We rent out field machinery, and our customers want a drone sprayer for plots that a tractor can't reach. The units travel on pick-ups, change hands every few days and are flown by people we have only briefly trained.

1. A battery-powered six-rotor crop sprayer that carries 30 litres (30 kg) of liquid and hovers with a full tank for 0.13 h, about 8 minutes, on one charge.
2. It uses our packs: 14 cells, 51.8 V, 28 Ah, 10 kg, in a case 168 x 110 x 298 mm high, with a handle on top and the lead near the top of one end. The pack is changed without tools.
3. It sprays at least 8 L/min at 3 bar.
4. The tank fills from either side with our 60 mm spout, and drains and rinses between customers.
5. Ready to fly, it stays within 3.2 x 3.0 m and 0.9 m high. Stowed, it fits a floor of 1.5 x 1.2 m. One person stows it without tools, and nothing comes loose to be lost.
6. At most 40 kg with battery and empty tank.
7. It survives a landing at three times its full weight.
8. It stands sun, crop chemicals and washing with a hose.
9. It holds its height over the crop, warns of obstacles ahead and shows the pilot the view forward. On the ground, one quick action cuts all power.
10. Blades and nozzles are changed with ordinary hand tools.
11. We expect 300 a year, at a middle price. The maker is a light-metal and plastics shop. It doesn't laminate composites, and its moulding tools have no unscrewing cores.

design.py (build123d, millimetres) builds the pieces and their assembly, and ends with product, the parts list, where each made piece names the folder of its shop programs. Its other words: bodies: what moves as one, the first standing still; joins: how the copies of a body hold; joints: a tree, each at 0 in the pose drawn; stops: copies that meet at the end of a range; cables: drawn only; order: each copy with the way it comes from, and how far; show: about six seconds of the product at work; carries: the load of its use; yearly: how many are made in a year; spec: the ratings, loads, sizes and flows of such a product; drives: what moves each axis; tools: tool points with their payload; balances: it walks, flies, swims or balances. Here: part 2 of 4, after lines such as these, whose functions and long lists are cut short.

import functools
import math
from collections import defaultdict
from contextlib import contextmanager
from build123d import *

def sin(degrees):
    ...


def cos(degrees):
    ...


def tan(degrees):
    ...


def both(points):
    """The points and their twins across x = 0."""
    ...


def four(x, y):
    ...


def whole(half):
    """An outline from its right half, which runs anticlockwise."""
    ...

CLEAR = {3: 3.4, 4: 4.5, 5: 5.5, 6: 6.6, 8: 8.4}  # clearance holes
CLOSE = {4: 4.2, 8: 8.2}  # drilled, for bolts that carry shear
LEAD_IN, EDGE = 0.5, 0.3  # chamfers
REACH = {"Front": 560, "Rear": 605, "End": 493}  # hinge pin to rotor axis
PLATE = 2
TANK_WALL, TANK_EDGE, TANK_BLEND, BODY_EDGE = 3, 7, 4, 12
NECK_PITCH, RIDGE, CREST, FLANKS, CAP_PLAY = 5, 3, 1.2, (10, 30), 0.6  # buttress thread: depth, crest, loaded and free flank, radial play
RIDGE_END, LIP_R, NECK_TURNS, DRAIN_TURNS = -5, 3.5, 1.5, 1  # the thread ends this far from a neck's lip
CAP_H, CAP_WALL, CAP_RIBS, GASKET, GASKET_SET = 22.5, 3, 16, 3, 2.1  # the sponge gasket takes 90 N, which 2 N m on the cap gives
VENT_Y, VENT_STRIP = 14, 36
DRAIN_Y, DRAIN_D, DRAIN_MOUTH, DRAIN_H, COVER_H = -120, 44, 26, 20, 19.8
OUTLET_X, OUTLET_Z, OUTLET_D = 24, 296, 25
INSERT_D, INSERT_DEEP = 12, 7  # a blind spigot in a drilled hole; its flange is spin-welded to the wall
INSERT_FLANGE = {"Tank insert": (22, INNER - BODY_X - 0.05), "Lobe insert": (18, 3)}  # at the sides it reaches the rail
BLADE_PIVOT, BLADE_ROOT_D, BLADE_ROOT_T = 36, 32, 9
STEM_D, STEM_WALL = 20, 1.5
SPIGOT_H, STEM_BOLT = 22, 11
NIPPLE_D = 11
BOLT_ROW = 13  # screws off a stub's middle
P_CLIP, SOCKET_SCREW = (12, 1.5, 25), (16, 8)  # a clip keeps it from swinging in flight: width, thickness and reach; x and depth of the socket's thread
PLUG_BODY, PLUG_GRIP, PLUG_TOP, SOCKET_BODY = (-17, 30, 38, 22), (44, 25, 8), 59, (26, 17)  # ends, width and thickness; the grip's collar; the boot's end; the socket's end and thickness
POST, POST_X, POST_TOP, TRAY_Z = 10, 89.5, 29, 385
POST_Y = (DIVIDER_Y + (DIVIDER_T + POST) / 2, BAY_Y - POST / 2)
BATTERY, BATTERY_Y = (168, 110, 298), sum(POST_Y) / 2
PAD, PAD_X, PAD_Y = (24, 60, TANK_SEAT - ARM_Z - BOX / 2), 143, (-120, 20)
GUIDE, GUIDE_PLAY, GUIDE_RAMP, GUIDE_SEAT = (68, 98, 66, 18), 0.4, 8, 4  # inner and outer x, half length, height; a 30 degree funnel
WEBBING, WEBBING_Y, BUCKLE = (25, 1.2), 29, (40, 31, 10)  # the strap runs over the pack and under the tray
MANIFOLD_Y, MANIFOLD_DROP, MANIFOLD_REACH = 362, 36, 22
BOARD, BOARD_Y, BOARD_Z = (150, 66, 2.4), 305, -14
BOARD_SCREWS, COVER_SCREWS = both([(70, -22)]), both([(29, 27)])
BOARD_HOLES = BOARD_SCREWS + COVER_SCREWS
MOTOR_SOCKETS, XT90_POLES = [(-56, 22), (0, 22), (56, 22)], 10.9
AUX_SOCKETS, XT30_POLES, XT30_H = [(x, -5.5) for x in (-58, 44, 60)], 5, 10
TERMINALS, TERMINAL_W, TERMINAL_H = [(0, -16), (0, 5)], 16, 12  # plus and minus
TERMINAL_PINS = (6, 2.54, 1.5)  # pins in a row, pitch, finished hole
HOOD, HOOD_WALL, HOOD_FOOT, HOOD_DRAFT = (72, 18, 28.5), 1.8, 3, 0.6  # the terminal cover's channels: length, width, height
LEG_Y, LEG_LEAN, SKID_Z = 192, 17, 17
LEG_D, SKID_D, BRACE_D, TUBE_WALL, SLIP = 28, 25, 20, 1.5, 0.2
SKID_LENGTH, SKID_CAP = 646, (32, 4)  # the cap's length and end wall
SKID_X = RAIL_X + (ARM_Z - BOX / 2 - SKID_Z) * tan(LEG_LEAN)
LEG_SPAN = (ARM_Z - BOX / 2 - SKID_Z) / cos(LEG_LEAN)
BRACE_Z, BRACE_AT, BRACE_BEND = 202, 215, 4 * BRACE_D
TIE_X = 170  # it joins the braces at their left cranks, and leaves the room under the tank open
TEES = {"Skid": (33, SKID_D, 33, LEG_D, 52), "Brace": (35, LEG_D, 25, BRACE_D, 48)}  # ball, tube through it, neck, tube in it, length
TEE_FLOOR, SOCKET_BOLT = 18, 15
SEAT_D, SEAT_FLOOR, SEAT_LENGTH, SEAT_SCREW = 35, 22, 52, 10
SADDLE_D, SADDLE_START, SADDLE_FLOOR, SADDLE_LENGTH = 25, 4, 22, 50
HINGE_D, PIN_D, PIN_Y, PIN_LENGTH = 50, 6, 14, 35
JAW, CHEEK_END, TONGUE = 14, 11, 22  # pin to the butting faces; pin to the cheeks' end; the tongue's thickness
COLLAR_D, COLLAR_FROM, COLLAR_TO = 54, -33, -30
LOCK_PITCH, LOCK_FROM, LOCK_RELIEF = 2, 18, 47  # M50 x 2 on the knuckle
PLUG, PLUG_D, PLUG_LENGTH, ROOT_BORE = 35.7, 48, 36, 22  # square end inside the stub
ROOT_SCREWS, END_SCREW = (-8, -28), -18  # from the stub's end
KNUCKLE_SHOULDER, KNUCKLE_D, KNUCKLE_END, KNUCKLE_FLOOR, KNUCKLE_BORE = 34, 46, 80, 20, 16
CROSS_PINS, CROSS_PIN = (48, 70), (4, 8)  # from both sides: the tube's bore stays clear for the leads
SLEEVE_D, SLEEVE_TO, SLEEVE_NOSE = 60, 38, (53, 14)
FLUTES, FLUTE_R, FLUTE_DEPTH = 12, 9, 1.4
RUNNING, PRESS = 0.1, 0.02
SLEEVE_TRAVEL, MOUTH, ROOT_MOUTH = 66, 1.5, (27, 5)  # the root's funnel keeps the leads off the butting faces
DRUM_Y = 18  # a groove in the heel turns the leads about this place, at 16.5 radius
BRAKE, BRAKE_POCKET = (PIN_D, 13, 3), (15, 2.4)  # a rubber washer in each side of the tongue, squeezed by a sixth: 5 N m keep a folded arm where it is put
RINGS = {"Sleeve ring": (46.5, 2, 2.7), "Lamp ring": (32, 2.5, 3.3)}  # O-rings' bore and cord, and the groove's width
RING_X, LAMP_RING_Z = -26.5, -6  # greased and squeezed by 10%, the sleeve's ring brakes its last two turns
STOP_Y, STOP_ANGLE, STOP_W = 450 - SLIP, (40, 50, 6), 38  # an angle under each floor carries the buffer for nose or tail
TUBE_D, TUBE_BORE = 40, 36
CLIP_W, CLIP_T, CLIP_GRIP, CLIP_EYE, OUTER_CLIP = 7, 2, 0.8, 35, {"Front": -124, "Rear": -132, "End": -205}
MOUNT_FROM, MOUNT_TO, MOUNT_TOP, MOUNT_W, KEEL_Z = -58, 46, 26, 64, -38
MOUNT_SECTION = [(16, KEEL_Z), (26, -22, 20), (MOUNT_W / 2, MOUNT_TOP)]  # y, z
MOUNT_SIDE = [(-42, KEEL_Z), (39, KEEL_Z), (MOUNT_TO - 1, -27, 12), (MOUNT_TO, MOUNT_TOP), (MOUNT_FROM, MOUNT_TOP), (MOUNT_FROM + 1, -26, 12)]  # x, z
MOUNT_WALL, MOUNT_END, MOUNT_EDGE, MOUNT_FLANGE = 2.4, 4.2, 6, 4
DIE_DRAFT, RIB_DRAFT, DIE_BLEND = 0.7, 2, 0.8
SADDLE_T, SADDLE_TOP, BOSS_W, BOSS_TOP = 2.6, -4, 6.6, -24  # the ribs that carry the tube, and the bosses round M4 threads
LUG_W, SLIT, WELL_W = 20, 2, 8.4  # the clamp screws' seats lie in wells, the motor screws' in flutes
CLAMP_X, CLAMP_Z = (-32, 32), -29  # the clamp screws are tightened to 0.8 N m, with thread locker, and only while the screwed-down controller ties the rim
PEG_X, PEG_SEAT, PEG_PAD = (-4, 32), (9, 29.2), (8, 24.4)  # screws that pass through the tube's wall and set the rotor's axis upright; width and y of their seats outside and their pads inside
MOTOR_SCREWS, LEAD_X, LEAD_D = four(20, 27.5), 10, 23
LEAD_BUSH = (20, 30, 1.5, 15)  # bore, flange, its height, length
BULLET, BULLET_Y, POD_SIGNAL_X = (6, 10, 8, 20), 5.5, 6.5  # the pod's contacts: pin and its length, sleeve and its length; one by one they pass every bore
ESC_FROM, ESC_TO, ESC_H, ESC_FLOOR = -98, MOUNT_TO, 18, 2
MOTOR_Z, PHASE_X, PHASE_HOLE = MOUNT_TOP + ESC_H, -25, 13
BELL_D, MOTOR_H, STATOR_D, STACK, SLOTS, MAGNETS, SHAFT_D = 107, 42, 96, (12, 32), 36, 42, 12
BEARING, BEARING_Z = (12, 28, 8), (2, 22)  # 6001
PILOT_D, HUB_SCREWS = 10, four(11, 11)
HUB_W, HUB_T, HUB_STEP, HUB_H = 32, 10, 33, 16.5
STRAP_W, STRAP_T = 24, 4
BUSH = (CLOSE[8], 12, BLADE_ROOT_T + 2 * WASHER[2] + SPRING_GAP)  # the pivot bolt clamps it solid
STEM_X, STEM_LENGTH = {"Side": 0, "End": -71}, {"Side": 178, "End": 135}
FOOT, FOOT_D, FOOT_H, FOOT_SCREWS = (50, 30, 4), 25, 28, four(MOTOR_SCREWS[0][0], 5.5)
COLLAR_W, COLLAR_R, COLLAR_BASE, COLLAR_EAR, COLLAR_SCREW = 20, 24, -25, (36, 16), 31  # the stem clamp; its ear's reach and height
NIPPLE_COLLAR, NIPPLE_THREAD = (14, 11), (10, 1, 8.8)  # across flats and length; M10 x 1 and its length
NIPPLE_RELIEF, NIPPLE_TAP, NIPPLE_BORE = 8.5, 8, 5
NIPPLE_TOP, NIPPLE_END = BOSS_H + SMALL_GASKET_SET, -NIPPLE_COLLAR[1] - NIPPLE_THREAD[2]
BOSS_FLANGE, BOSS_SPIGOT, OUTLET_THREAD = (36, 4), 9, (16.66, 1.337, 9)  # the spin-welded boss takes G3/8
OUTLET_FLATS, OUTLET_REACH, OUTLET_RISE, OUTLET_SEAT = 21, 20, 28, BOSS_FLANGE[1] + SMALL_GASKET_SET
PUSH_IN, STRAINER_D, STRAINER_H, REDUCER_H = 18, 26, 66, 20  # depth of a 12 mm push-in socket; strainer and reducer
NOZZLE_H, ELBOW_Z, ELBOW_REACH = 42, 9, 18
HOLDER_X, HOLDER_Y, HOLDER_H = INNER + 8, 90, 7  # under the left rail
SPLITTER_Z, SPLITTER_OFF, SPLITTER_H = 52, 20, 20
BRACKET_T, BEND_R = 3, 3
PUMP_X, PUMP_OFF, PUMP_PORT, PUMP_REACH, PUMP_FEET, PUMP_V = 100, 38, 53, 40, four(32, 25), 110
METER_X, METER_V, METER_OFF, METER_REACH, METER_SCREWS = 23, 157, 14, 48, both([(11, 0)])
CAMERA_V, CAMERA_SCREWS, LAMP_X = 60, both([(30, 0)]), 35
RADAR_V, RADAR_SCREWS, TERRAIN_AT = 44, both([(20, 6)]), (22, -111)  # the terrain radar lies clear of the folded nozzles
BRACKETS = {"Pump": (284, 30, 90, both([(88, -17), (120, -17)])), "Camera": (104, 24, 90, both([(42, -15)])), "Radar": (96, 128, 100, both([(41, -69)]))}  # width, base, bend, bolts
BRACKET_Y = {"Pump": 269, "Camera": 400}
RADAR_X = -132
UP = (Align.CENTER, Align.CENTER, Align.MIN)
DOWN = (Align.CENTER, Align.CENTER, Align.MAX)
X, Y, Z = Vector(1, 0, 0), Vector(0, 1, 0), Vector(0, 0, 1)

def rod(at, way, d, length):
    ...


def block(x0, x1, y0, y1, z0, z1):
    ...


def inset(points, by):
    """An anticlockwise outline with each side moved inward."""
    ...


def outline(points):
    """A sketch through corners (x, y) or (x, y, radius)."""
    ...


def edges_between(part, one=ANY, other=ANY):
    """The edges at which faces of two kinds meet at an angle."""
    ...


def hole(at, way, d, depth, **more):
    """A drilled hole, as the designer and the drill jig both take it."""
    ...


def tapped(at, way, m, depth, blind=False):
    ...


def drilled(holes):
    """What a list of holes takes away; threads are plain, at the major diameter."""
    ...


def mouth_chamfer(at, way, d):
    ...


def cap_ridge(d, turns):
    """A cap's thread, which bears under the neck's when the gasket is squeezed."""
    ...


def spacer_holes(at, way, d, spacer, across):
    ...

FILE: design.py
GUIDE_WELL = (BATTERY[0] / 2 + GUIDE_PLAY, BATTERY[1] / 2 + GUIDE_PLAY, 5)  # half length, half width, corner
GUIDE_STEP = (79, 46)  # beyond these, the corners are cut down to the screws' seats


def guide_plan():
    (x0, x1, y, _), (a, b, r) = GUIDE, GUIDE_WELL
    half = [(x1, y, 3), (x0, y), (x0, b), (a, b, r), (a, GUIDE_STEP[1]), (a + WEBBING[1], GUIDE_STEP[1] - 3, r)]  # set back for the strap
    return outline(half + [(x, -v, *corner) for x, v, *corner in reversed(half)])


def guide_holes():
    return [hole((POST_X, y - BATTERY_Y, GUIDE_SEAT), -Z, CLEAR[4], GUIDE_SEAT) for y in POST_Y]


def make_battery_guide():
    """It caps two posts and wraps one end of the pack."""
    (a, b, r), top = GUIDE_WELL, GUIDE[3]
    mouth = [Pos(0, 0, z) * RectangleRounded(2 * (a + out), 2 * (b + out), r + out) for z, out in ((top - GUIDE_RAMP / tan(30), 0), (top, GUIDE_RAMP))]
    with BuildPart() as part:
        extrude(guide_plan(), amount=top, dir=Z)
        loft(mouth, ruled=True, mode=Mode.SUBTRACT)
        for side, edge in ((1, Align.MIN), (-1, Align.MAX)):
            with Locations((GUIDE_STEP[0], side * GUIDE_STEP[1], GUIDE_SEAT)):
                Box(2 * top, 2 * top, top, align=(Align.MIN, edge, Align.MIN), mode=Mode.SUBTRACT)
        add(drilled(guide_holes()), mode=Mode.SUBTRACT)
    return part.part


def make_battery_strap():
    """z = 0 is the pack's top. Drawn tight, with its sewn eye and its tail left out"""
    (wide, thick), x, low = WEBBING, BATTERY[0] / 2, -BATTERY[2] - PAD[2] - PLATE
    loop = whole([(x, low), (x, -3), (x - 3, 0)])
    with BuildPart() as part:
        extrude(Plane.XZ * outline(inset(loop, -thick)), amount=wide / 2, both=True)
        extrude(Plane.XZ * outline(loop), amount=wide / 2, both=True, mode=Mode.SUBTRACT)
    return part.part


def make_strap_buckle():
    (long, wide, high), bite = BUCKLE, WEBBING[1] - EDGE
    with BuildPart() as part:
        Box(long, wide, high, align=UP)
        fillet(part.faces().sort_by(Axis.Z)[-1].edges().filter_by(Axis.Y), 5)
        Box(long, WEBBING[0], high, align=UP, mode=Mode.SUBTRACT)
        with Locations(*[(s * (long / 2 - 2), 0, WEBBING[1]) for s in (1, -1)]):
            Box(4, WEBBING[0], 3, align=UP)
        extrude(Plane.XZ * outline([(-12, bite), (-4, bite), (-2, 6), (14, 7), (14, 9), (-12, 9, 3)]), amount=WEBBING[0] / 2, both=True)  # the cam and its lever
    return part.part


def make_distribution_board():
    count, grid, pin = TERMINAL_PINS
    with BuildPart() as part:
        with BuildSketch():
            Rectangle(*BOARD[:2])
            with Locations(*BOARD_HOLES):
                Circle(1.6, mode=Mode.SUBTRACT)
            for places, pitch, rows, d in ((MOTOR_SOCKETS, XT90_POLES, (2, 1), 3.8), (AUX_SOCKETS, XT30_POLES, (2, 1), 1.8), (TERMINALS, grid, (count, count), pin)):
                with Locations(*places), GridLocations(pitch, pitch, *rows):
                    Circle(d / 2, mode=Mode.SUBTRACT)
        extrude(amount=BOARD[2])
    return part.part


def hood():
    """The terminal cover's outside."""
    (long, wide, high), (near, far) = HOOD, (y for _, y in TERMINALS)
    with BuildPart(mode=Mode.PRIVATE) as body:
        with BuildSketch(), Locations((0, (near + far) / 2)):
            RectangleRounded(long, far - near + wide + 2 * HOOD_WALL, 1)
        extrude(amount=high + HOOD_WALL, taper=HOOD_DRAFT)
        fillet(body.faces().sort_by(Axis.Z)[-1].edges(), LEAD_IN)
    return body.part


def make_terminal_cover():
    """It stands on the board, walls plus off from minus, and keeps each lug from turning."""
    (long, wide, high), (near, far) = HOOD, (y for _, y in TERMINALS)
    with BuildPart() as part:
        add(hood())
        with BuildSketch():
            for x, y in COVER_SCREWS:
                with Locations((x, (y + far) / 2)):
                    SlotCenterToCenter(y - far, 10, rotation=90)
            with Locations(*COVER_SCREWS):
                Circle(CLEAR[3] / 2, mode=Mode.SUBTRACT)
        extrude(amount=HOOD_FOOT)
        with BuildSketch(), Locations(*TERMINALS):
            Rectangle(2 * long, wide)
        extrude(amount=high, taper=HOOD_DRAFT, mode=Mode.SUBTRACT)
        with BuildSketch(), Locations(*both([((long + wide) / 2, (near + far) / 2)])):  # room for the board's parts
            Rectangle(long, wide)
        extrude(amount=TERMINAL_H, taper=HOOD_DRAFT, mode=Mode.SUBTRACT)
    return part.part


# ================================================================ bent brackets

def bracket_faces(kind):
    """The base and the web, each flat."""
    wide, deep, _, bolts = BRACKETS[kind]
    w = wide / 2
    with BuildSketch(mode=Mode.PRIVATE) as base:
        add(outline(whole([(w, -deep, 5), (w, 0)])))
        with Locations(*bolts):
            Circle(CLEAR[4] / 2, mode=Mode.SUBTRACT)
        if kind == "Camera":  # room for the fold stop
            with Locations((0, BRACKET_Y[kind] + STOP_ANGLE[0] + 1 - STOP_Y)):
                RectangleRounded(STOP_W + 2, 2 * deep, 2, align=(Align.CENTER, Align.MAX), mode=Mode.SUBTRACT)
        if kind == "Radar":
            with Locations(TERRAIN_AT), Locations(*RADAR_SCREWS):
                Circle(CLEAR[3] / 2, mode=Mode.SUBTRACT)
    with BuildSketch(mode=Mode.PRIVATE) as web:
        if kind == "Pump":
            add(outline(whole([(w, 0), (w, PUMP_V + 35, 6), (78, PUMP_V + 35, 4), (58, METER_V + 8, 4)])))
            with Locations((0, 82)):
                RectangleRounded(112, 134, 10, mode=Mode.SUBTRACT)
            with Locations(*both([(PUMP_X, PUMP_V)])):
                RectangleRounded(40, 40, 6, mode=Mode.SUBTRACT)
                with Locations(*PUMP_FEET):
                    Circle(CLEAR[4] / 2, mode=Mode.SUBTRACT)
            small = [(s * METER_X + x, METER_V + y) for s in (1, -1) for x, y in METER_SCREWS]
        elif kind == "Camera":
            add(outline(whole([(w, 0), (w, CAMERA_V + 10, 8)])))
            with Locations((0, 27)):
                RectangleRounded(60, 28, 6, mode=Mode.SUBTRACT)
            small = [(x, CAMERA_V + y) for x, y in CAMERA_SCREWS]
        else:
            add(outline(whole([(w, 0), (w, 10), (30, 18), (30, RADAR_V + 16, 4)])))
            small = [(x, RADAR_V + y) for x, y in RADAR_SCREWS]
        with Locations(*small):
            Circle(CLEAR[3] / 2, mode=Mode.SUBTRACT)
    return base.sketch, web.sketch


def web_place(kind):
    return Pos(0, 0, BEND_R + BRACKET_T) * Rot(BRACKETS[kind][2], 0, 0) * Pos(0, 0, -BEND_R - BRACKET_T)


def bracket(kind):
    base, web = bracket_faces(kind)
    wide, _, angle, _ = BRACKETS[kind]
    with BuildPart() as part:
        extrude(base, amount=BRACKET_T, dir=Z)
        revolve(Plane.XZ * outline(whole([(wide / 2, 0), (wide / 2, BRACKET_T)])), Axis((0, 0, BEND_R + BRACKET_T), X), angle)
        extrude(web_place(kind) * web, amount=BRACKET_T, dir=Plane(web_place(kind)).z_dir)
    return part.part


def make_pump_bracket():
    return bracket("Pump")


def make_camera_bracket():
    return bracket("Camera")


def make_radar_bracket():
    return bracket("Radar")


# ================================================================ landing gear

def cross_holes(d, stations):
    return [hole((d / 2, 0, z), -X, CLEAR[4], d) for z in stations]


def straight_tubes():
    """Each tube's diameter, length and holes."""
    leg, tie = LEG_SPAN - SEAT_FLOOR - TEE_FLOOR, 2 * (LEG_Y - SADDLE_FLOOR)
    tubes = {"Leg": (LEG_D, leg, cross_holes(LEG_D, (SOCKET_BOLT, leg - SOCKET_BOLT)) + [hole((0, LEG_D / 2, BRACE_AT - TEE_FLOOR), -Y, CLEAR[4], LEG_D)]),
             "Skid": (SKID_D, SKID_LENGTH, cross_holes(SKID_D, (SKID_LENGTH / 2 - LEG_Y, SKID_LENGTH / 2 + LEG_Y))),
             "Tie": (BRACE_D, tie, cross_holes(BRACE_D, (SOCKET_BOLT, tie - SOCKET_BOLT)))}
    return tubes | {f"{kind} stem": (STEM_D, length, cross_holes(STEM_D, (STEM_BOLT, length - STEM_BOLT))) for kind, length in STEM_LENGTH.items()}


def tube(name):
    d, length, holes = straight_tubes()[name]
    with BuildPart() as part:
        Cylinder(d / 2, length, align=UP)
        Cylinder(d / 2 - TUBE_WALL, length, align=UP, mode=Mode.SUBTRACT)
        add(drilled(holes), mode=Mode.SUBTRACT)
    return part.part


def make_leg():
    return tube("Leg")


def make_skid():
    return tube("Skid")


def make_tie():
    return tube("Tie")


def make_side_stem():
    return tube("Side stem")


def make_end_stem():
    return tube("End stem")


BRACE_RISE = (SKID_Z + BRACE_AT * cos(LEG_LEAN) - BRACE_Z) / sin(LEG_LEAN)  # the ends rise to meet the legs squarely
BRACE_KNEE = SKID_X - BRACE_AT * sin(LEG_LEAN) - BRACE_RISE * cos(LEG_LEAN)


def brace_point(side, from_leg):
    return Vector(side * (BRACE_KNEE + (BRACE_RISE - from_leg) * cos(LEG_LEAN)), 0, (BRACE_RISE - from_leg) * sin(LEG_LEAN))


def brace_holes(front):
    r, out = BRACE_D / 2, -Y if front else Y
    ends = [hole(brace_point(s, TEE_FLOOR + SOCKET_BOLT) + Y * r, -Y, CLEAR[4], BRACE_D) for s in (1, -1)]
    return [*ends, *spacer_holes(X * TIE_X + out * r, -out, CLEAR[5], "Brace spacer", BRACE_D)] + [hole((RADAR_X + x, 0, r), -Z, CLEAR[4], BRACE_D) for x, _ in BRACKETS["Radar"][3]] * front


def brace(front):
    with BuildPart() as part:
        with BuildLine() as line:
            FilletPolyline(brace_point(-1, TEE_FLOOR), (-BRACE_KNEE, 0, 0), (BRACE_KNEE, 0, 0), brace_point(1, TEE_FLOOR), radius=BRACE_BEND)
        with BuildSketch(Plane(brace_point(-1, TEE_FLOOR), z_dir=(cos(LEG_LEAN), 0, -sin(LEG_LEAN)))):
            Circle(BRACE_D / 2)
            Circle(BRACE_D / 2 - TUBE_WALL, mode=Mode.SUBTRACT)
        sweep(path=line.wire())
        add(drilled(brace_holes(front)), mode=Mode.SUBTRACT)
    return part.part


def make_front_brace():
    return brace(True)


def make_rear_brace():
    return brace(False)


def socket(d, floor, mouth):
    """The inside of a tube socket as (radius, z), from its mouth in."""
    r, lead = (d + SLIP) / 2, math.copysign(LEAD_IN, mouth - floor)
    return [(r + LEAD_IN, mouth), (r, mouth - lead), (r, floor), (0, floor)]


def tee_outside(kind):
    ball, _, neck_d, _, length = TEES[kind]
    return [(ball / 2, 0), *[(ball / 2, 12), (neck_d / 2, 22)] * (neck_d < ball), (neck_d / 2, length - 0.8), (neck_d / 2 - 0.8, length)]


def tee_holes(kind):
    ball, through, neck_d, _, _ = TEES[kind]
    return [hole((0, ball / 2, 0), -Y, through + SLIP, ball), *cross_holes(ball, [0]), *cross_holes(neck_d, [TEE_FLOOR + SOCKET_BOLT])]


def tee(kind):
    ball, _, _, held, length = TEES[kind]
    with BuildPart() as part:
        with BuildSketch(Plane.XZ):
            with BuildLine():
                Polyline(*tee_outside(kind), *socket(held, TEE_FLOOR, length), (0, -ball / 2))
                CenterArc((0, 0), ball / 2, -90, 90)
            make_face()
        revolve(axis=Axis.Z)
        add(drilled(tee_holes(kind)), mode=Mode.SUBTRACT)
    return part.part


def make_skid_tee():
    return tee("Skid")


def make_brace_tee():
    return tee("Brace")


SEAT_UP = Vector(sin(LEG_LEAN), 0, cos(LEG_LEAN))


def seat_holes():
    return [*cross_holes(SEAT_D, [-SEAT_FLOOR - SOCKET_BOLT]), *(tapped((0, s * SEAT_SCREW, 0), -SEAT_UP, 5, 12, True) for s in (1, -1))]


def make_leg_seat():
    r = SEAT_D / 2
    with BuildPart() as part:
        revolve(Plane.XZ * outline([(0, 8), (r, 8), (r, 0.8 - SEAT_LENGTH), (r - 0.8, -SEAT_LENGTH), *socket(LEG_D, -SEAT_FLOOR, -SEAT_LENGTH)]), Axis.Z)
        split(bisect_by=Plane((0, 0, 0), z_dir=SEAT_UP), keep=Keep.BOTTOM)
        add(drilled(seat_holes()), mode=Mode.SUBTRACT)
    return part.part


def saddle_holes():
    return cross_holes(SADDLE_D, [SADDLE_FLOOR + SOCKET_BOLT]) + [tapped((0, 0, BRACE_D / 2 - 1), Z, 5, SADDLE_FLOOR - BRACE_D / 2 + 1)]


def make_tie_saddle():
    r = SADDLE_D / 2
    with BuildPart() as part:
        revolve(Plane.XZ * outline([(0, SADDLE_START), (r, SADDLE_START), (r, SADDLE_LENGTH - 0.8), (r - 0.8, SADDLE_LENGTH), *socket(BRACE_D, SADDLE_FLOOR, SADDLE_LENGTH)]), Axis.Z)
        Cylinder(BRACE_D / 2, 2 * SADDLE_D, rotation=(0, 90, 0), mode=Mode.SUBTRACT)
        add(drilled(saddle_holes()), mode=Mode.SUBTRACT)
    return part.part


def make_skid_cap():
    """z = 0 is the skid's end."""
    (length, end), r = SKID_CAP, SKID_D / 2
    with BuildPart() as part:
        revolve(Plane.XZ * outline([(0, 0), (r - 0.6, 0), (r - 0.3, end - length + 1), (r + 0.2, end - length), (SKID_Z, end - length), (SKID_Z - 0.3, end, 4), (0, end)]), Axis.Z)
    return part.part


# ================================================================ fold hinges; profiles are (x, radius)

ROOT_END = COLLAR_FROM - PLUG_LENGTH


def gland(ring, at, r):
    """An O-ring's groove in a seat of radius r."""
    bore, _, wide = RINGS[ring]
    return [(at - wide / 2, r), (at - wide / 2, bore / 2), (at + wide / 2, bore / 2), (at + wide / 2, r)]


def root_holes():
    upright = [tapped((COLLAR_FROM + x, y, z), Z * (-2 * z / PLUG), 4, 9.5, True) for x in ROOT_SCREWS for y, z in four(BOLT_ROW, PLUG / 2)]
    level = [tapped((COLLAR_FROM + END_SCREW, y, z), Y * (-2 * y / PLUG), 4, 9.5, True) for y, z in four(PLUG / 2, BOLT_ROW)]  # for nose and tail
    return [*upright, *level, hole((0, PIN_Y, HINGE_D / 2), -Z, PIN_D - 0.2, HINGE_D, ream=PIN_D - PRESS)]


def make_hinge_root():
    r, collar, plug, bore = HINGE_D / 2, COLLAR_D / 2, PLUG_D / 2, ROOT_BORE / 2
    funnel = [(-JAW - ROOT_MOUTH[1], bore), (-JAW, ROOT_MOUTH[0] / 2), (CHEEK_END, ROOT_MOUTH[0] / 2)]
    with BuildPart() as part:
        revolve(outline([(ROOT_END, bore), *funnel, (CHEEK_END, r - 1), (CHEEK_END - 1, r), *gland("Sleeve ring", RING_X, r)[::-1], (COLLAR_TO, r), (COLLAR_TO, collar),
                         (COLLAR_FROM, collar), (COLLAR_FROM, plug), (ROOT_END + 1, plug), (ROOT_END, plug - 1)]), Axis.X)
        with BuildSketch(Plane.YZ.offset(COLLAR_FROM)):
            Circle(collar)
            Rectangle(PLUG, PLUG, mode=Mode.SUBTRACT)
        extrude(amount=-PLUG_LENGTH, mode=Mode.SUBTRACT)
        w = TONGUE / 2 + RUNNING
        fork = [(-JAW, w), (CHEEK_END - LEAD_IN, w), (CHEEK_END + 1, w + LEAD_IN + 1)]
        extrude(Plane.XZ * outline([(x, -z) for x, z in fork] + fork[::-1]), amount=r + 1, both=True, mode=Mode.SUBTRACT)
        add(drilled(root_holes()), mode=Mode.SUBTRACT)
    return part.part


def knuckle_holes():
    pins = [hole((x, KNUCKLE_D / 2, 0), -Y, CROSS_PIN[0] - 0.2, KNUCKLE_D, ream=CROSS_PIN[0] - PRESS) for x in CROSS_PINS]
    return [hole((0, PIN_Y, TONGUE / 2), -Z, PIN_D - 0.2, TONGUE, ream=PIN_D + 0.05), *pins]


def lead_groove():
    """The bore runs on round the heel, open to the outside."""
    with BuildPart(mode=Mode.PRIVATE) as groove:
        with BuildSketch(Plane.YZ):
            Circle(KNUCKLE_BORE / 2)
            Rectangle(JAW, KNUCKLE_BORE, align=(Align.MAX, Align.CENTER))
        revolve(axis=Axis((0, DRUM_Y, 0), -Z), revolution_arc=90)
        extrude(groove.faces().sort_by(Axis.Y)[-1], amount=JAW)
        split(bisect_by=Plane.XZ, keep=Keep.BOTTOM)
    return groove.part


def make_hinge_knuckle():
    r, out, seat, bore = HINGE_D / 2, KNUCKLE_D / 2, (TUBE_D + SLIP) / 2, KNUCKLE_BORE / 2
    with BuildPart() as part:
        revolve(outline([(-JAW, bore + MOUTH), (MOUTH - JAW, bore), (KNUCKLE_FLOOR, bore), (KNUCKLE_FLOOR, seat), (KNUCKLE_END - LEAD_IN, seat), (KNUCKLE_END, seat + LEAD_IN), (KNUCKLE_END, out - 1.5),
                         (KNUCKLE_END - 4, out), (KNUCKLE_SHOULDER, out), (KNUCKLE_SHOULDER, r - 1.4), (KNUCKLE_SHOULDER - 1.4, r), (LOCK_FROM, r), (LOCK_FROM, LOCK_RELIEF / 2),
                         (JAW, LOCK_RELIEF / 2), (JAW, r), (LEAD_IN - JAW, r), (-JAW, r - LEAD_IN)]), Axis.X)
        w = TONGUE / 2
        beside = [(-JAW - 1, w - LEAD_IN - 1), (LEAD_IN - JAW, w), (JAW, w), (JAW, r + 1), (-JAW - 1, r + 1)]
        for turn in (0, 180):
            extrude(Rot(turn, 0, 0) * (Plane.XZ * outline(beside)), amount=r + 1, both=True, mode=Mode.SUBTRACT)
        with BuildSketch(Plane((0, PIN_Y, 0))):  # the heel is rounded about the pin
            Rectangle(JAW + 2, JAW + 2, align=(Align.MAX, Align.MIN))
            Circle(JAW - RUNNING, mode=Mode.SUBTRACT)
        extrude(amount=r, both=True, mode=Mode.SUBTRACT)
        add(lead_groove(), mode=Mode.SUBTRACT)
        add([rod((0, PIN_Y, s * w), -s * Z, *BRAKE_POCKET) for s in (1, -1)], mode=Mode.SUBTRACT)
        add(drilled(knuckle_holes()), mode=Mode.SUBTRACT)
    return part.part


def sleeve_section():
    with BuildSketch(mode=Mode.PRIVATE) as section:
        Circle(SLEEVE_D / 2)
        with PolarLocations(SLEEVE_D / 2 + FLUTE_R - FLUTE_DEPTH, FLUTES):
            Circle(FLUTE_R, mode=Mode.SUBTRACT)
    return section.sketch


def make_lock_sleeve():
    """Screwed along the knuckle against the root's collar, it bridges both halves and draws the play out of the pin."""
    r, bore, major = SLEEVE_D / 2, (HINGE_D + RUNNING) / 2, HINGE_D / 2
    with BuildPart() as part:
        revolve(outline([(COLLAR_TO, bore + LEAD_IN), (COLLAR_TO + LEAD_IN, bore), (LOCK_FROM, bore), (LOCK_FROM, major), (SLEEVE_TO, major), (SLEEVE_TO, SLEEVE_NOSE[0] / 2),
                         (SLEEVE_TO - SLEEVE_NOSE[1], r), (COLLAR_TO + 1, r), (COLLAR_TO, r - 1)]), Axis.X)
        extrude(Plane.YZ * sleeve_section(), amount=SLEEVE_TO + 1, both=True, mode=Mode.INTERSECT)
    return part.part


def arm_tube(kind):
    """Roll-wrapped carbon, supplied cut and drilled."""
    start, across = KNUCKLE_FLOOR - REACH[kind], Z if kind == "End" else Y
    with BuildPart() as part:
        with BuildSketch(Plane.YZ.offset(start)):
            Circle(TUBE_D / 2)
            Circle(TUBE_BORE / 2, mode=Mode.SUBTRACT)
        extrude(amount=MOUNT_TO - start)
        add([rod(X * (x - REACH[kind]) - across * TUBE_D, across, CROSS_PIN[0], 2 * TUBE_D) for x in CROSS_PINS], mode=Mode.SUBTRACT)
        add([rod((x, -TUBE_D, 0), Y, CLOSE[4], 2 * TUBE_D) for x in PEG_X], mode=Mode.SUBTRACT)
        add([rod((LEAD_X, 0, 0), Z, LEAD_D, TUBE_D), mouth_chamfer((MOUNT_TO, 0, 0), -X, TUBE_BORE)], mode=Mode.SUBTRACT)
    return part.part


def make_front_arm_tube():
    return arm_tube("Front")


def make_rear_arm_tube():
    return arm_tube("Rear")


def make_end_arm_tube():
    return arm_tube("End")


def make_hose_clip():
    """A rubber band that is stretched over the arm, with an eye at +x that holds the hose clear of the sleeve."""
    r, lean = TUBE_D / 2 - CLIP_GRIP, 0.07
    with BuildPart() as part:
        Cone(r + CLIP_T, r + CLIP_T - lean, CLIP_W, align=UP)
        with BuildSketch(), Locations(((r + CLIP_EYE) / 2, 0)):
            Rectangle(CLIP_EYE - r, 2 * CLIP_T)
        extrude(amount=CLIP_W, taper=0.6)
        with Locations((CLIP_EYE, 0)):
            Cone(4.2 + CLIP_T, 4.2 + CLIP_T - lean, CLIP_W, align=UP)
            Cone(4.2 + lean, 4.2, CLIP_W, align=UP, mode=Mode.SUBTRACT)
        Cone(r, r - lean, CLIP_W, align=UP, mode=Mode.SUBTRACT)
    return part.part


# ================================================================ drive pods

def mount_body(wall=0, end=0, top=MOUNT_TOP):
    """The housing as a solid; with its walls, the room inside it."""
    def carried_up(points):
        """The flanks run on past the rim."""
        above = MOUNT_TOP + 3 * MOUNT_EDGE
        feet = [min((q for q in points if q[1] < MOUNT_TOP), key=lambda q: math.dist(p[:2], q[:2])) for p in points]
        return [(q[0] + (p[0] - q[0]) * (above - q[1]) / (p[1] - q[1]), above) if p[1] == MOUNT_TOP else (*p[:2], *(r - wall for r in p[2:])) for p, q in zip(points, feet)]

    side = [(x - math.copysign(end - wall, x), *rest) for x, *rest in inset(carried_up(MOUNT_SIDE), wall)]
    with BuildPart(mode=Mode.PRIVATE) as body:
        extrude(Plane.YZ * outline(inset(carried_up(whole(MOUNT_SECTION)), wall)), amount=70, both=True)
        extrude(Plane.XZ * outline(side), amount=MOUNT_W, both=True, mode=Mode.INTERSECT)
        split(bisect_by=Plane.XY.offset(top), keep=Keep.BOTTOM)
        fillet([edge for edge in edges_between(body.part) if KEEL_Z + wall + 1 < edge.center().Z < top - 1], MOUNT_EDGE - wall)
        fillet(body.faces().sort_by(Axis.Z)[0].edges(), MOUNT_EDGE / 2 - wall / 2)
    return body.part


def round_top(wide, long, draft):
    """A round-topped sketch that opens downward."""
    r = wide / 2
    return outline(whole([(r + long * tan(draft), -long), (r - r * tan(draft), r, r - 0.3)]))


def screw_wells(wall=0):
    """The flutes under the motor's screws and the wells round the clamp screws; with a wall, their backs inside the housing."""
    draft, top = (2 * DIE_DRAFT, MOUNT_TOP + 2) if wall else (DIE_DRAFT, MOUNT_TOP - MOUNT_FLANGE)
    wide = WELL_W + 2 * wall - TUBE_D * tan(draft) if wall else WELL_W
    flute = extrude(Pos(0, 10) * SlotCenterToCenter(20, wide, rotation=90), amount=-70, taper=-draft)
    well = Rot(-draft, 0, 0) * extrude(Plane.XZ * round_top(WELL_W + 2 * wall, 12, RIB_DRAFT), amount=-20)
    return [*(Pos(x, y, top) * Rot(0, 0, 180 * (y < 0)) * flute for x, y in MOTOR_SCREWS),
            *(Pos(x, s * (LUG_W / 2 - wall), CLAMP_Z) * Rot(0, 0, 180 * (s < 0)) * well for x in CLAMP_X for s in (1, -1))]


@functools.cache
def mount_outside(top=MOUNT_TOP):
    body, wells = mount_body(top=top), screw_wells()
    seat = Rot(-DIE_DRAFT, 180, 0) * extrude(Plane.XZ * round_top(PEG_SEAT[0], 8, RIB_DRAFT), amount=3)
    with BuildPart() as part:
        add(body)
        add([Pos(x, s * PEG_SEAT[1]) * Rot(0, 0, 180 * (s < 0)) * seat for x in PEG_X for s in (1, -1)])
        add(wells, mode=Mode.SUBTRACT)
    return part.part

@functools.cache
def mount_inside(top=MOUNT_TOP):
    room, backs, (foot_x, foot_y) = mount_body(MOUNT_WALL, MOUNT_END, top), screw_wells(MOUNT_WALL), FOOT_SCREWS[0]
    saddle = extrude(Pos(0, 0, SADDLE_TOP) * (Plane.XZ * round_top(SADDLE_T, 40, RIB_DRAFT)), amount=MOUNT_W / 2, both=True)
    boss = extrude(Pos(0, 0, BOSS_TOP) * SlotCenterToCenter(2 * foot_y, BOSS_W, rotation=90), amount=KEEL_Z - BOSS_TOP, taper=-2 * RIB_DRAFT)
    lug = extrude(Pos(0, 0, CLAMP_Z) * (Plane.XZ * round_top(BOSS_W, 12, 2 * RIB_DRAFT)), amount=LUG_W / 2, both=True)
    peg_pad = Rot(-RIB_DRAFT, 0, 0) * extrude(Plane.XZ * round_top(PEG_PAD[0], 40, RIB_DRAFT), amount=-10)
    with BuildPart() as part:
        add(room)
        for ribs in (backs[:len(MOTOR_SCREWS)], [Pos(x, 0) * rib for rib in (saddle, boss) for x in (foot_x, -foot_x)]):
            add(ribs, mode=Mode.SUBTRACT)
            fillet(part.edges(Select.NEW).filter_by_position(Axis.Z, KEEL_Z, top - 0.5), DIE_BLEND)
        add([*backs[len(MOTOR_SCREWS):], *(Pos(x, 0) * lug for x in CLAMP_X)], mode=Mode.SUBTRACT)
        add([Pos(x, s * PEG_PAD[1]) * Rot(0, 0, 180 * (s < 0)) * peg_pad for x in PEG_X for s in (1, -1)], mode=Mode.SUBTRACT)
    return part.part


def mount_holes():
    jaw = (LUG_W - SLIT) / 2
    clamp = [h for x in CLAMP_X for h in (hole((x, -LUG_W / 2 - 0.1, CLAMP_Z), Y, CLEAR[4], jaw + 0.1), tapped((x, LUG_W / 2 + 0.1, CLAMP_Z), -Y, 4, jaw + 0.1))]
    pegs = [tapped((x, s * (PEG_SEAT[1] + 0.1), 0), -s * Y, 4, PEG_SEAT[1] - PEG_PAD[1] + 0.3) for x in PEG_X for s in (1, -1)]
    return [*(hole((x, y, MOUNT_TOP), -Z, CLEAR[4], MOUNT_FLANGE) for x, y in MOTOR_SCREWS), *clamp, *pegs, *(tapped((x, y, KEEL_Z), Z, 4, 9.5, True) for x, y in FOOT_SCREWS)]


def make_motor_mount():
    """A boat-shaped housing that the controller closes. Its end walls and two ribs grip the tube when the slit keel is drawn shut."""
    outside, inside = mount_outside(), mount_inside()
    with BuildPart() as part:
        add(outside)
        add(inside, mode=Mode.SUBTRACT)
        add(rod((MOUNT_FROM, 0, 0), X, TUBE_D + RUNNING, MOUNT_TO - MOUNT_FROM), mode=Mode.SUBTRACT)
        add(block(MOUNT_FROM, MOUNT_TO, -SLIT / 2, SLIT / 2, KEEL_Z, 0), mode=Mode.SUBTRACT)
        add(drilled(mount_holes()), mode=Mode.SUBTRACT)
    return part.part


def make_controller_case():
    tower, spigot = ESC_FROM + 20, (BEARING[1] - RUNNING) / 2
    with BuildPart() as part:
        with BuildSketch(), Locations(((ESC_FROM + ESC_TO) / 2, 0)):
            RectangleRounded(ESC_TO - ESC_FROM, MOUNT_W, MOUNT_EDGE)
        extrude(amount=ESC_H)
        with BuildSketch(Plane.XY.offset(ESC_H)), Locations((tower, 0)):
            RectangleRounded(38, MOUNT_W - 4, 6)
        extrude(amount=12, taper=6)
        with Locations((tower, 0, ESC_H + 12)):
            with GridLocations(0, 5.5, 1, 7):
                Box(26, 2.5, 2, align=DOWN, mode=Mode.SUBTRACT)
            with Locations(*four(12, 23.5)):
                Cylinder(2.6, 1.5, align=UP)
        revolve(Plane.XZ * outline([(10, ESC_H), (spigot, ESC_H), (spigot, ESC_H + 1), (spigot - LEAD_IN, ESC_H + 1.5), (10, ESC_H + 1.5)]), Axis.Z)  # it centres the motor
        add([block(ESC_FROM + 5, ESC_TO - 4, -23, 23, ESC_FLOOR, ESC_H - 3), block(tower - 15, tower + 15, -23, 23, ESC_FLOOR, ESC_H + 8)], mode=Mode.SUBTRACT)
        add([rod((x, y, 0), Z, CLEAR[4], ESC_H) for x, y in MOTOR_SCREWS], mode=Mode.SUBTRACT)
        add([rod((LEAD_X, 0, 0), Z, LEAD_BUSH[1] + SLIP, ESC_FLOOR), rod((PHASE_X, 0, ESC_H), -Z, PHASE_HOLE, 4)], mode=Mode.SUBTRACT)
    return part.part


POD_PORTS = [(piece, Pos(LEAD_X + x, y, ESC_FLOOR) * Rot(180, 0, 90))
             for piece, x, y in (("Bullet plug", 0, BULLET_Y), ("Bullet socket", 0, -BULLET_Y), ("Signal plug", -POD_SIGNAL_X, 0), ("Signal plug", POD_SIGNAL_X, 0))]


def make_controller_board():
    """Its contacts face down: a socket for minus and a pin for plus, so that they can't be swapped."""
    top, (minus, plus, *signals) = ESC_FLOOR + 1.6, (place for _, place in POD_PORTS)
    with BuildPart() as part:
        add(block(ESC_FROM + 6, ESC_TO - 5, -22, 22, ESC_FLOOR, top))
        with Locations((ESC_FROM + 20, 0, top)), GridLocations(14, 14, 2, 3):
            Cylinder(6.25, 20, align=UP)  # link capacitors
        with Locations((-50, 0, top), (-38, 0, top), (-12, 0, top), (28, 0, top)), GridLocations(0, 13, 1, 3):
            Box(10, 11, 2.3, align=UP)  # bridge transistors
        add([rod((LEAD_X, 0, top), Z, LEAD_BUSH[0] + 1, BULLET[1]), rod(plus.position, -Z, *BULLET[:2])])
        add([rod(minus.position, Z, *BULLET[:2]), *(place * plug_nose("Signal plug") for place in signals)], mode=Mode.SUBTRACT)
    return part.part


def make_bullet_plug():
    (pin, deep, d, long), r = BULLET, (BULLET[0] + PRESS) / 2
    return turned((0, -deep), (pin / 2 - 1, -deep), (r, 1 - deep), (r, 0), (d / 2, 0), (d / 2, long, 1), (0, long))


def make_bullet_socket():
    (_, deep, d, long), r = BULLET, (BULLET[0] - PRESS) / 2
    return turned((0, deep + 1), (r, deep + 1), (r, LEAD_IN), (r + LEAD_IN, 0), (d / 2, 0), (d / 2, long, 1), (0, long))


def make_lead_bush():
    """It lines the leads' way from the tube; its flange closes the controller's floor."""
    (bore, flange, high, long), r = LEAD_BUSH, (LEAD_D + 2 * PRESS) / 2
    return turned((bore / 2, -long, 0.5), (r - LEAD_IN, -long), (r, 1 - long), (r, 0), (flange / 2, 0), (flange / 2, high), (bore / 2, high, 0.5))


def make_motor_base():
    (_, outer, wide), (low, high) = BEARING, BEARING_Z
    with BuildPart() as part:
        revolve(Plane.XZ * outline([(outer / 2, 0), (40, 0), (48, 6), (48, 8), (38, 8), (38, 9.5), (17, 9.5), (17, high + wide), (outer / 2, high + wide), (outer / 2, high),
                                    (12, high), (12, low + wide), (outer / 2, low + wide)]), Axis.Z)
        add([rod((x, y, 0), Z, 4, 9.5) for x, y in MOTOR_SCREWS] + [rod((PHASE_X, 0, 0), Z, PHASE_HOLE, 9.5)], mode=Mode.SUBTRACT)
    return part.part


def make_motor_stator():
    with BuildPart() as part:
        with BuildSketch(Plane.XY.offset(STACK[0])):
            Circle(34)
            Circle(30, mode=Mode.SUBTRACT)
            Circle(19)
            with PolarLocations(24.5, 6, 30):
                Rectangle(13, 3)
            Circle(17, mode=Mode.SUBTRACT)
            with PolarLocations(STATOR_D / 2, SLOTS):
                Rectangle(15, 3, align=(Align.MAX, Align.CENTER))
        extrude(amount=STACK[1] - STACK[0])
    return part.part


def make_motor_winding():
    with BuildPart() as part:
        revolve(Plane.XZ * outline([(34.5, STACK[0] - 2), (46, STACK[0] - 2), (46, STACK[1] + 2.5), (34.5, STACK[1] + 2.5)]), Axis.Z)
        with Locations((0, 0, STACK[0])), PolarLocations(40, SLOTS):
            Box(14, 3, STACK[1] - STACK[0], align=UP, mode=Mode.SUBTRACT)
    return part.part


def make_motor_bearing():
    bore, outer, wide = BEARING
    with BuildPart() as part:
        side = [(bore / 2, 0), (8.5, 0), (8.5, 0.5), (11.7, 0.5), (11.7, 0), (outer / 2, 0)]
        revolve(Plane.XZ * outline(side + [(r, wide - z) for r, z in reversed(side)]), Axis.Z)
    return part.part


def make_motor_bell():
    r, shaft, top, seat = BELL_D / 2, SHAFT_D / 2 - 0.02, MOTOR_H, BEARING_Z[1] + BEARING[2] + 0.05
    with BuildPart() as part:
        revolve(Plane.XZ * outline([(0, 0.5), (8, 0.5), (8, BEARING_Z[0] - 0.05), (shaft, BEARING_Z[0] - 0.05), (shaft, seat), (8, seat), (8, top - 10), (21, top - 10), (26, top - 4),
                                    (r - 4, top - 4), (r - 2, top - 10), (r - 2, 6), (r, 6), (r, top - 9), (r - 1.2, top - 8), (r - 1.2, top - 4), (r, top - 4), (r, top - 2), (r - 2.5, top),
                                    (PILOT_D / 2 - 0.02, top), (PILOT_D / 2 - 0.02, top + 11.5), (PILOT_D / 2 - LEAD_IN, top + 12), (0, top + 12)]), Axis.Z)
        add([rod((x, y, top), -Z, 4, 10) for x, y in HUB_SCREWS], mode=Mode.SUBTRACT)
    return part.part


def make_motor_magnets():
    with BuildPart() as part:
        with BuildSketch(Plane.XY.offset(STACK[0])):
            Circle(BELL_D / 2 - 2)
            Circle(STATOR_D / 2 + 0.6, mode=Mode.SUBTRACT)
            with PolarLocations(STATOR_D / 2, MAGNETS):
                Rectangle(5.6, 1.2, mode=Mode.SUBTRACT)
        extrude(amount=STACK[1] - STACK[0])
    return part.part


def make_arm_lamp():
    """z = 0 is the tube's end; an O-ring holds it there and keeps the spray out."""
    r = (TUBE_BORE - SLIP) / 2
    spigot = [(r - 1, -12), (r, -11), *(p[::-1] for p in gland("Lamp ring", LAMP_RING_Z, r)), (r, 0)]
    with BuildPart() as part:
        revolve(Plane.XZ * outline([(0, -12), *spigot, (21, 0), (20, 17, 6), (11, 19), (10, 17), (0, 18)]), Axis.Z)
        with BuildSketch(), Locations((24, 0)):
            RectangleRounded(22, 18, 4)
        extrude(amount=9)
    return part.part


def hub_holes():
    return [hole((0, 0, HUB_H), -Z, PILOT_D - 0.2, HUB_H, ream=PILOT_D), *(hole((x, y, HUB_H), -Z, CLEAR[4], HUB_H) for x, y in HUB_SCREWS),
            *(tapped((s * BLADE_PIVOT, 0, HUB_T), -Z, 8, HUB_T) for s in (1, -1))]


def make_propeller_hub():
    with BuildPart() as part:
        with BuildSketch():
            SlotCenterToCenter(2 * BLADE_PIVOT, HUB_W)
        extrude(amount=HUB_T)
        Box(HUB_STEP, HUB_W, HUB_H, align=UP)
        add([*drilled(hub_holes()), mouth_chamfer((0, 0, 0), Z, PILOT_D)], mode=Mode.SUBTRACT)
    return part.part


def strap_holes():
    return [hole((s * BLADE_PIVOT, 0, STRAP_T), -Z, CLOSE[8], STRAP_T) for s in (1, -1)]


def make_hub_strap():
    with BuildPart() as part:
        with BuildSketch():
            SlotCenterToCenter(2 * BLADE_PIVOT, STRAP_W)
        extrude(amount=STRAP_T)
        add(drilled(strap_holes()), mode=Mode.SUBTRACT)
    return part.part


def make_pivot_bush():
    bore, r, high = BUSH[0] / 2, BUSH[1] / 2, BUSH[2]
    with BuildPart() as part:
        revolve(Plane.XZ * outline([(bore, 0), (r, 0), (r, high - EDGE), (r - EDGE, high), (bore, high)]), Axis.Z)
    return part.part


# ================================================================ spray gear

def foot_holes():
    return [hole((0, -FOOT_D / 2 - 0.1, FOOT[2] + STEM_BOLT), Y, CLEAR[4], FOOT_D + 0.2)]


def make_stem_foot(drill=True):
    """The flange lies on z = 0; the stem comes from +z."""
    long, wide, thick = FOOT
    r, seat = FOOT_D / 2, (STEM_D + RUNNING) / 2
    with BuildPart() as part:
        with BuildSketch():
            RectangleRounded(long, wide, 6)
        extrude(amount=thick, taper=1)
        revolve(Plane.XZ * outline([(seat, thick), (r + 0.1, thick), (r - 0.14, FOOT_H), (seat + 0.22 + LEAD_IN, FOOT_H), (seat + 0.22, FOOT_H - LEAD_IN)]), Axis.Z)
        fillet(part.edges().filter_by_position(Axis.Z, thick - 0.01, thick + 0.01).sort_by(SortBy.LENGTH)[-1], 1.2)
        add([rod((x, y, 0), Z, CLEAR[4], thick) for x, y in FOOT_SCREWS] + drilled(foot_holes() * drill), mode=Mode.SUBTRACT)
    return part.part


def collar_section():
    """Across the arm: a ring with an ear at its side and a flat base."""
    (reach, high), r, inner = COLLAR_EAR, COLLAR_R, 4.5
    with BuildSketch(mode=Mode.PRIVATE) as section:
        Circle(r)
        add(outline([(-r, COLLAR_BASE, 1), (r, COLLAR_BASE, 1), (r, -high / 2, inner), (reach, -high / 2, 1), (reach, high / 2, 1), (0, high / 2), (-r, 0)]))
        fillet(section.vertices().sort_by_distance((r, high / 2, 0))[0], inner)
    return section.sketch


def collar_holes():
    top, jaw = COLLAR_EAR[1] / 2, (COLLAR_EAR[1] - SLIT) / 2
    return [hole((0, COLLAR_SCREW, top), -Z, CLEAR[4], jaw), tapped((0, COLLAR_SCREW, -top), Z, 4, jaw), *(tapped((y, x, COLLAR_BASE), Z, 4, 9.5, True) for x, y in FOOT_SCREWS)]


def make_stem_clamp():
    """A slit collar that carries the stem of nose or tail inboard of the pod, so that these arms can fold down."""
    with BuildPart() as part:
        extrude(Plane.YZ * collar_section(), amount=COLLAR_W / 2, both=True)
        add([rod((-COLLAR_W, 0, 0), X, TUBE_D + RUNNING, 2 * COLLAR_W), mouth_chamfer((COLLAR_W / 2, 0, 0), -X, TUBE_D + RUNNING)], mode=Mode.SUBTRACT)
        add(block(-COLLAR_W, COLLAR_W, 0, TUBE_D, -SLIT / 2, SLIT / 2), mode=Mode.SUBTRACT)
        add(drilled(collar_holes()), mode=Mode.SUBTRACT)
    return part.part


def make_nozzle_nipple():
    """z = 0 presses a rubber washer under the bracket's boss; the elbow seats and seals on the top face."""
    (flats, high), d, r, bore, top, end = NIPPLE_COLLAR, NIPPLE_THREAD[0], NIPPLE_D / 2, NIPPLE_BORE / 2, NIPPLE_TOP, NIPPLE_END
    with BuildPart() as part:
        revolve(Plane.XZ * outline([(bore, end), (d / 2 - 0.7, end), (d / 2, end + 0.7), (d / 2, -high - 2), (NIPPLE_RELIEF / 2, -high - 2), (NIPPLE_RELIEF / 2, -high),
                                    (r, -high), (r, top - LEAD_IN), (r - LEAD_IN, top), (3, top), (3, top - NIPPLE_TAP), (bore, top - NIPPLE_TAP)]), Axis.Z)
        with BuildSketch():
            RegularPolygon(flats / 2, 6, major_radius=False)
            Circle(bore, mode=Mode.SUBTRACT)
        extrude(amount=-high)
    return part.part


def make_nozzle_body():
    """With its diaphragm anti-drip valve at +x."""
    with BuildPart() as part:
        revolve(Plane.XZ * outline([(5, 0), (8, 0), (8, -8), (10, -10), (10, -36), (16, -38), (16, -NOZZLE_H), (9, -NOZZLE_H), (9, -NOZZLE_H - 8), (2.5, -NOZZLE_H - 8), (2.5, -10), (5, -10)]), Axis.Z)
        add(rod((6, 0, -19), X, 19, 12))
        with BuildSketch(Plane((17, 0, -19), z_dir=X)):
            Circle(14.5)
            with PolarLocations(14, 6):
                Circle(2.5)
        extrude(amount=17)
        add(rod((34, 0, -19), X, 18, 4))
    return part.part


def make_nozzle_cap():
    """Quarter-turn cap with its flat fan tip."""
    with BuildPart() as part:
        revolve(Plane.XZ * outline([(9, 0), (15, 0), (15, -7), (12, -9), (11, -18, 3), (0.6, -19), (2.5, -8), (9, -8)]), Axis.Z)
        extrude(Plane.YZ * outline([(10, -2), (10, -12), (7, -17), (7, -25), (14, -25, 2), (18, -12), (18, -2)]), amount=1.5, both=True)
        extrude(Plane.YZ * outline([(-10, -2), (-10, -15), (-18, -12), (-18, -2)]), amount=1.5, both=True)
    return part.part


def make_nozzle_elbow():
    stud, flats, body, high, reach, hose = 6, 14, 10.5, ELBOW_Z, ELBOW_REACH, 6
    with BuildPart() as part:
        with BuildSketch():
            RegularPolygon(flats / 2, 6, major_radius=False)
        extrude(amount=3)
        Cylinder(stud / 2, 5, align=DOWN)
        Cylinder(body / 2 + 0.3, high + body / 2 + 0.5, align=UP)
        add(rod((0, 0, high), X, body, reach))
        add([rod((0, 0, -5), Z, hose - 3, high + 5), rod((0, 0, high), X, hose - 2.5, reach), rod((reach, 0, high), -X, hose + 0.2, reach / 2)], mode=Mode.SUBTRACT)
    return part.part


def make_outlet_boss():
    """Spin-welded into the tank from outside; z = 0 is the tank's outer face."""
    (d, high), r, bore = BOSS_FLANGE, OUTLET_D / 2, OUTLET_THREAD[0] / 2
    return turned((bore, -BOSS_SPIGOT), (r - 1, -BOSS_SPIGOT), (r, 1 - BOSS_SPIGOT), (r, 0), (d / 2, 0), (d / 2, high / 2), (r, high), (bore, high))


def make_tank_outlet():
    """Swivel elbow with its socket at +x; z = 0 is the tank's outer face."""
    (d, _, long), seat, knee = OUTLET_THREAD, OUTLET_SEAT, (0, 0, OUTLET_REACH)
    with BuildPart() as part:
        with BuildSketch(Plane.XY.offset(seat)):
            RegularPolygon(OUTLET_FLATS / 2, 6, major_radius=False)
        extrude(amount=4.5)
        revolve(Plane.YZ * outline([(0, seat - long), (d / 2, seat - long), (d / 2, seat + 1), (10, seat + 1), (10, OUTLET_REACH + 11, 4), (0, OUTLET_REACH + 11)]), Axis.Z)
        add([rod(knee, X, 19, OUTLET_RISE - 3), rod(knee, X, 16, OUTLET_RISE)])
        add([rod((0, 0, seat - long), Z, 9, OUTLET_REACH + 5 + long - seat), rod(knee, X, 8.6, OUTLET_RISE), rod((OUTLET_RISE, 0, OUTLET_REACH), -X, 12, PUSH_IN)], mode=Mode.SUBTRACT)
    return part.part


def push_in_stem():
    """A 12 mm stem below z = 0, as (radius, z) from its bore outward."""
    r = (12 + PRESS) / 2
    return [(4.5, -PUSH_IN), (r - LEAD_IN, -PUSH_IN), (r, LEAD_IN - PUSH_IN), (r, 2)]


def make_suction_strainer():
    """It stands in the outlet's socket and pulls out by hand; its barrel unscrews to free the mesh."""
    r, top = STRAINER_D / 2, STRAINER_H
    return turned(*push_in_stem(), (r, 5), (r, 13), (r - 1, 13), (r - 1, top - 28), (r, top - 28), (r, top - 20), (9.5, top - 17), (9.5, top), (6.1, top), (6.1, top - PUSH_IN),
                  (4.5, top - PUSH_IN), (4.5, top - 22), (r - 3, top - 22), (r - 3, 8), (4.5, 6))


def make_pump_reducer():
    """Its stem goes into the pump's outlet, and its socket grips the 8 mm hose."""
    return turned(*push_in_stem(), (7.5, 2), (7.5, REDUCER_H), (4.1, REDUCER_H), (4.1, 4), (3, 4), (3, 2), (4.5, 0))


def make_hose_splitter():
    """Push-in Y connector on a clip round the stem."""
    with BuildPart() as part:
        Cylinder(STEM_D / 2 + 1.5, 8)
        with Locations((SPLITTER_OFF / 2 + 4, 0)):
            Box(8, 6, 8)
        Cylinder(STEM_D / 2, 8, mode=Mode.SUBTRACT)
        with BuildSketch(Plane.XY.offset(2)), Locations((SPLITTER_OFF, 0)):
            SlotCenterToCenter(12, 12, rotation=90)
        extrude(amount=-SPLITTER_H - 2)
        add(rod((SPLITTER_OFF, 0, 0), Z, 14, SPLITTER_H))
        add([rod((SPLITTER_OFF, 0, -5), Z, 5, 12), rod((SPLITTER_OFF, 0, 6), Z, 8.2, SPLITTER_H), block(SPLITTER_OFF - 2, SPLITTER_OFF + 2, -6, 6, -7, -3),
             *(rod((SPLITTER_OFF, y, -4), -Z, 6.2, SPLITTER_H) for y in (6, -6))], mode=Mode.SUBTRACT)
    return part.part


def make_hose_holder():
    """It sticks on z = 0; the hose runs along y."""
    with BuildPart() as part:
        Box(16, 20, 2, align=UP)
        add(rod((0, -4, HOLDER_H), Y, 11.4, 8))
        add([rod((0, -4, HOLDER_H), Y, 8.4, 8), block(-2.5, 2.5, -4, 4, HOLDER_H, 2 * HOLDER_H)], mode=Mode.SUBTRACT)
    return part.part


def make_manifold():
    with BuildPart() as part:
        Cylinder(7, MANIFOLD_DROP, align=DOWN)
        with Locations((0, 0, -MANIFOLD_DROP)):
            Cylinder(12, 22)
            for turn in ((90, 0, 0), (0, 90, 0)):
                Cylinder(7.5, 2 * MANIFOLD_REACH, rotation=turn)
            Cylinder(7, 10, mode=Mode.SUBTRACT)
            for turn in ((90, 0, 0), (0, 90, 0)):
                Cylinder(4.1, 2 * MANIFOLD_REACH, rotation=turn, mode=Mode.SUBTRACT)
        Cylinder(2, 12, align=DOWN, mode=Mode.SUBTRACT)
    return part.part


def make_pump_body():
    """Upright, with the motor below and the head above; the foot is at +y."""
    with BuildPart() as part:
        revolve(Plane.XZ * outline([(0, -42), (27, -42, 5), (27, 20), (30, 22), (30, 30), (0, 30)]), Axis.Z)
        with PolarLocations(27, 10, 0):
            Box(4, 3, 40)
        with BuildSketch(Plane.XY.offset(30)):
            RectangleRounded(58, 56, 12)
        extrude(amount=38)
        with Locations((0, 0, 68)):
            Cylinder(19, 12, align=UP)
            with Locations(*four(21, 20)):
                Cylinder(3.5, 3, align=UP)
        add([rod((-PUMP_REACH, 0, PUMP_PORT), X, 19, 2 * PUMP_REACH), block(-18, 18, 18, PUMP_OFF - 2, -28, 28)])
        with BuildSketch(Plane.XZ.offset(-PUMP_OFF)):
            RectangleRounded(76, 64, 6)
        extrude(amount=9)
        add([rod((x, PUMP_OFF, z), -Y, 4, 9) for x, z in PUMP_FEET], mode=Mode.SUBTRACT)
        add([rod((0, 0, -30), Z, 33, 40), rod((0, 0, -37), Z, 8.05, 60), rod((0, 0, 22), Z, 34, 16), rod((-PUMP_REACH, 0, PUMP_PORT), X, 9, 2 * PUMP_REACH)], mode=Mode.SUBTRACT)
        add([rod((s * PUMP_REACH, 0, PUMP_PORT), -s * X, 12, PUSH_IN) for s in (1, -1)], mode=Mode.SUBTRACT)
        add(rod((0, 0, -42), Z, 3, 6), mode=Mode.SUBTRACT)
    return part.part


def make_pump_rotor():
    """Magnet rotor, shaft and the cam that works the diaphragm."""
    with BuildPart() as part:
        add([rod((0, 0, -36), Z, 8, 64), rod((0, 0, -29.9), Z, 32, 39.8), rod((1.5, 0, 26), Z, 26, 9)])
    return part.part


def make_flow_meter():
    """Its back lies on z = 0; the liquid runs along y."""
    with BuildPart() as part:
        Cylinder(18, 24, align=UP)
        with Locations(*four(13, 13)):
            Cylinder(4, 22, align=UP)
            Cylinder(2.7, 24, align=UP)  # the lid's screws
        with Locations((0, 0, 24)):
            Cylinder(14, 0.8, align=DOWN, mode=Mode.SUBTRACT)
        add(rod((0, -21, METER_OFF), Y, 16, 42))
        add([rod((0, s * 21, METER_OFF), -s * Y, 12, 8) for s in (1, -1)], mode=Mode.SUBTRACT)
        add([rod((0, -21, METER_OFF), Y, 7, 42), *(rod((x, y, 0), Z, 3, 8) for x, y in METER_SCREWS)], mode=Mode.SUBTRACT)
    return part.part


def make_meter_barb():
    with BuildPart() as part:
        with BuildSketch(Plane.XY.offset(21)):
            RegularPolygon(7, 6, major_radius=False)
        extrude(amount=9)
        add(rod((0, 0, 21), -Z, 12, 8))
        add(rod((0, 0, 30), Z, 16, METER_REACH - 30))  # the cap nut that clamps the hose
        add(rod((0, 0, METER_REACH), -Z, 12.2, 12), mode=Mode.SUBTRACT)
        Cylinder(3.5, METER_REACH, align=UP, mode=Mode.SUBTRACT)
    return part.part


def make_drain_cover():
    """z = 0 is the face that presses the gasket."""
    r, low = DRAIN_D / 2 + CAP_PLAY, CAP_WALL - COVER_H
    with BuildPart() as part:
        revolve(Plane.XZ * outline([(0, 0), (r, 0), (r, low), (r + 3, low), (r + 3, CAP_WALL, 2), (0, CAP_WALL)]), Axis.Z)
        with Locations((0, 0, low)), PolarLocations(r + 3, 12, 15):
            Cylinder(1.5, 1 - low, align=UP)
        for turn in cap_ridge(DRAIN_D, DRAIN_TURNS):
            add(turn)
    return part.part


def tank_insert(piece):
    """z = 0 is the tank's outer face. The stainless thread is drawn as one with its polyethylene body"""
    (d, high), r, floor = INSERT_FLANGE[piece], INSERT_D / 2, TANK_WALL - INSERT_DEEP
    return turned((0, -INSERT_DEEP), (r - 1, -INSERT_DEEP), (r, 1 - INSERT_DEEP), (r, 0), (d / 2, 0), (d / 2, 2), (r + 1, high), (2.5, high), (2.5, floor), (0, floor))


def make_cap_vent():
    """An umbrella valve with a pull strip that lies on the cap."""
    with BuildPart() as part:
        revolve(Plane.XZ * outline([(1.5, -2.5), (2.4, -2.5), (3.6, -0.5), (3.6, 0), (3, 0), (3, CAP_WALL), (6, CAP_WALL), (5, CAP_WALL + 1.5), (1.5, CAP_WALL + 1.5)]), Axis.Z)
        add([block(-VENT_STRIP, -4, -2, 2, CAP_WALL, CAP_WALL + 1), rod((-VENT_STRIP, 0, CAP_WALL), Z, 7, 1.2)])
    return part.part


# ================================================================ electrics

def make_battery():
    long, wide, high = BATTERY
    with BuildPart() as part:
        with BuildSketch():
            RectangleRounded(long, wide, 5)
        extrude(amount=high)
        chamfer(part.faces().sort_by(Axis.Z)[-1].edges(), 3)
        with Locations(*[(0, s * wide / 2, 135) for s in (1, -1)]):
            Box(long - 36, 4, 220, mode=Mode.SUBTRACT)
        with Locations(*[(s * long / 2, 0, 135) for s in (1, -1)]):
            Box(4, wide - 36, 220, mode=Mode.SUBTRACT)
        with BuildSketch(Plane.XZ):
            with BuildLine():
                ThreePointArc((-78, high), (0, high + 30), (78, high))
                Line((78, high), (70, high))
                ThreePointArc((70, high), (0, high + 26), (-70, high))
                Line((-70, high), (-78, high))
            make_face()
        extrude(amount=12, both=True)
        with Locations(*[(s * 74, 0, high) for s in (1, -1)]):  # the handle's anchors
            Box(14, 30, 5, align=UP)
        with BuildSketch(Plane.XY.offset(high - 36)):  # the lid's seam
            RectangleRounded(long + 2, wide + 2, 6)
            RectangleRounded(long - 2, wide - 2, 4, mode=Mode.SUBTRACT)
        extrude(amount=1.5, mode=Mode.SUBTRACT)
    return part.part


SOCKET_THREAD = [(SOCKET_SCREW[0], PLUG_BODY[2] / 2 - deep, -SOCKET_BODY[1] / 2) for deep in (0, SOCKET_SCREW[1])]
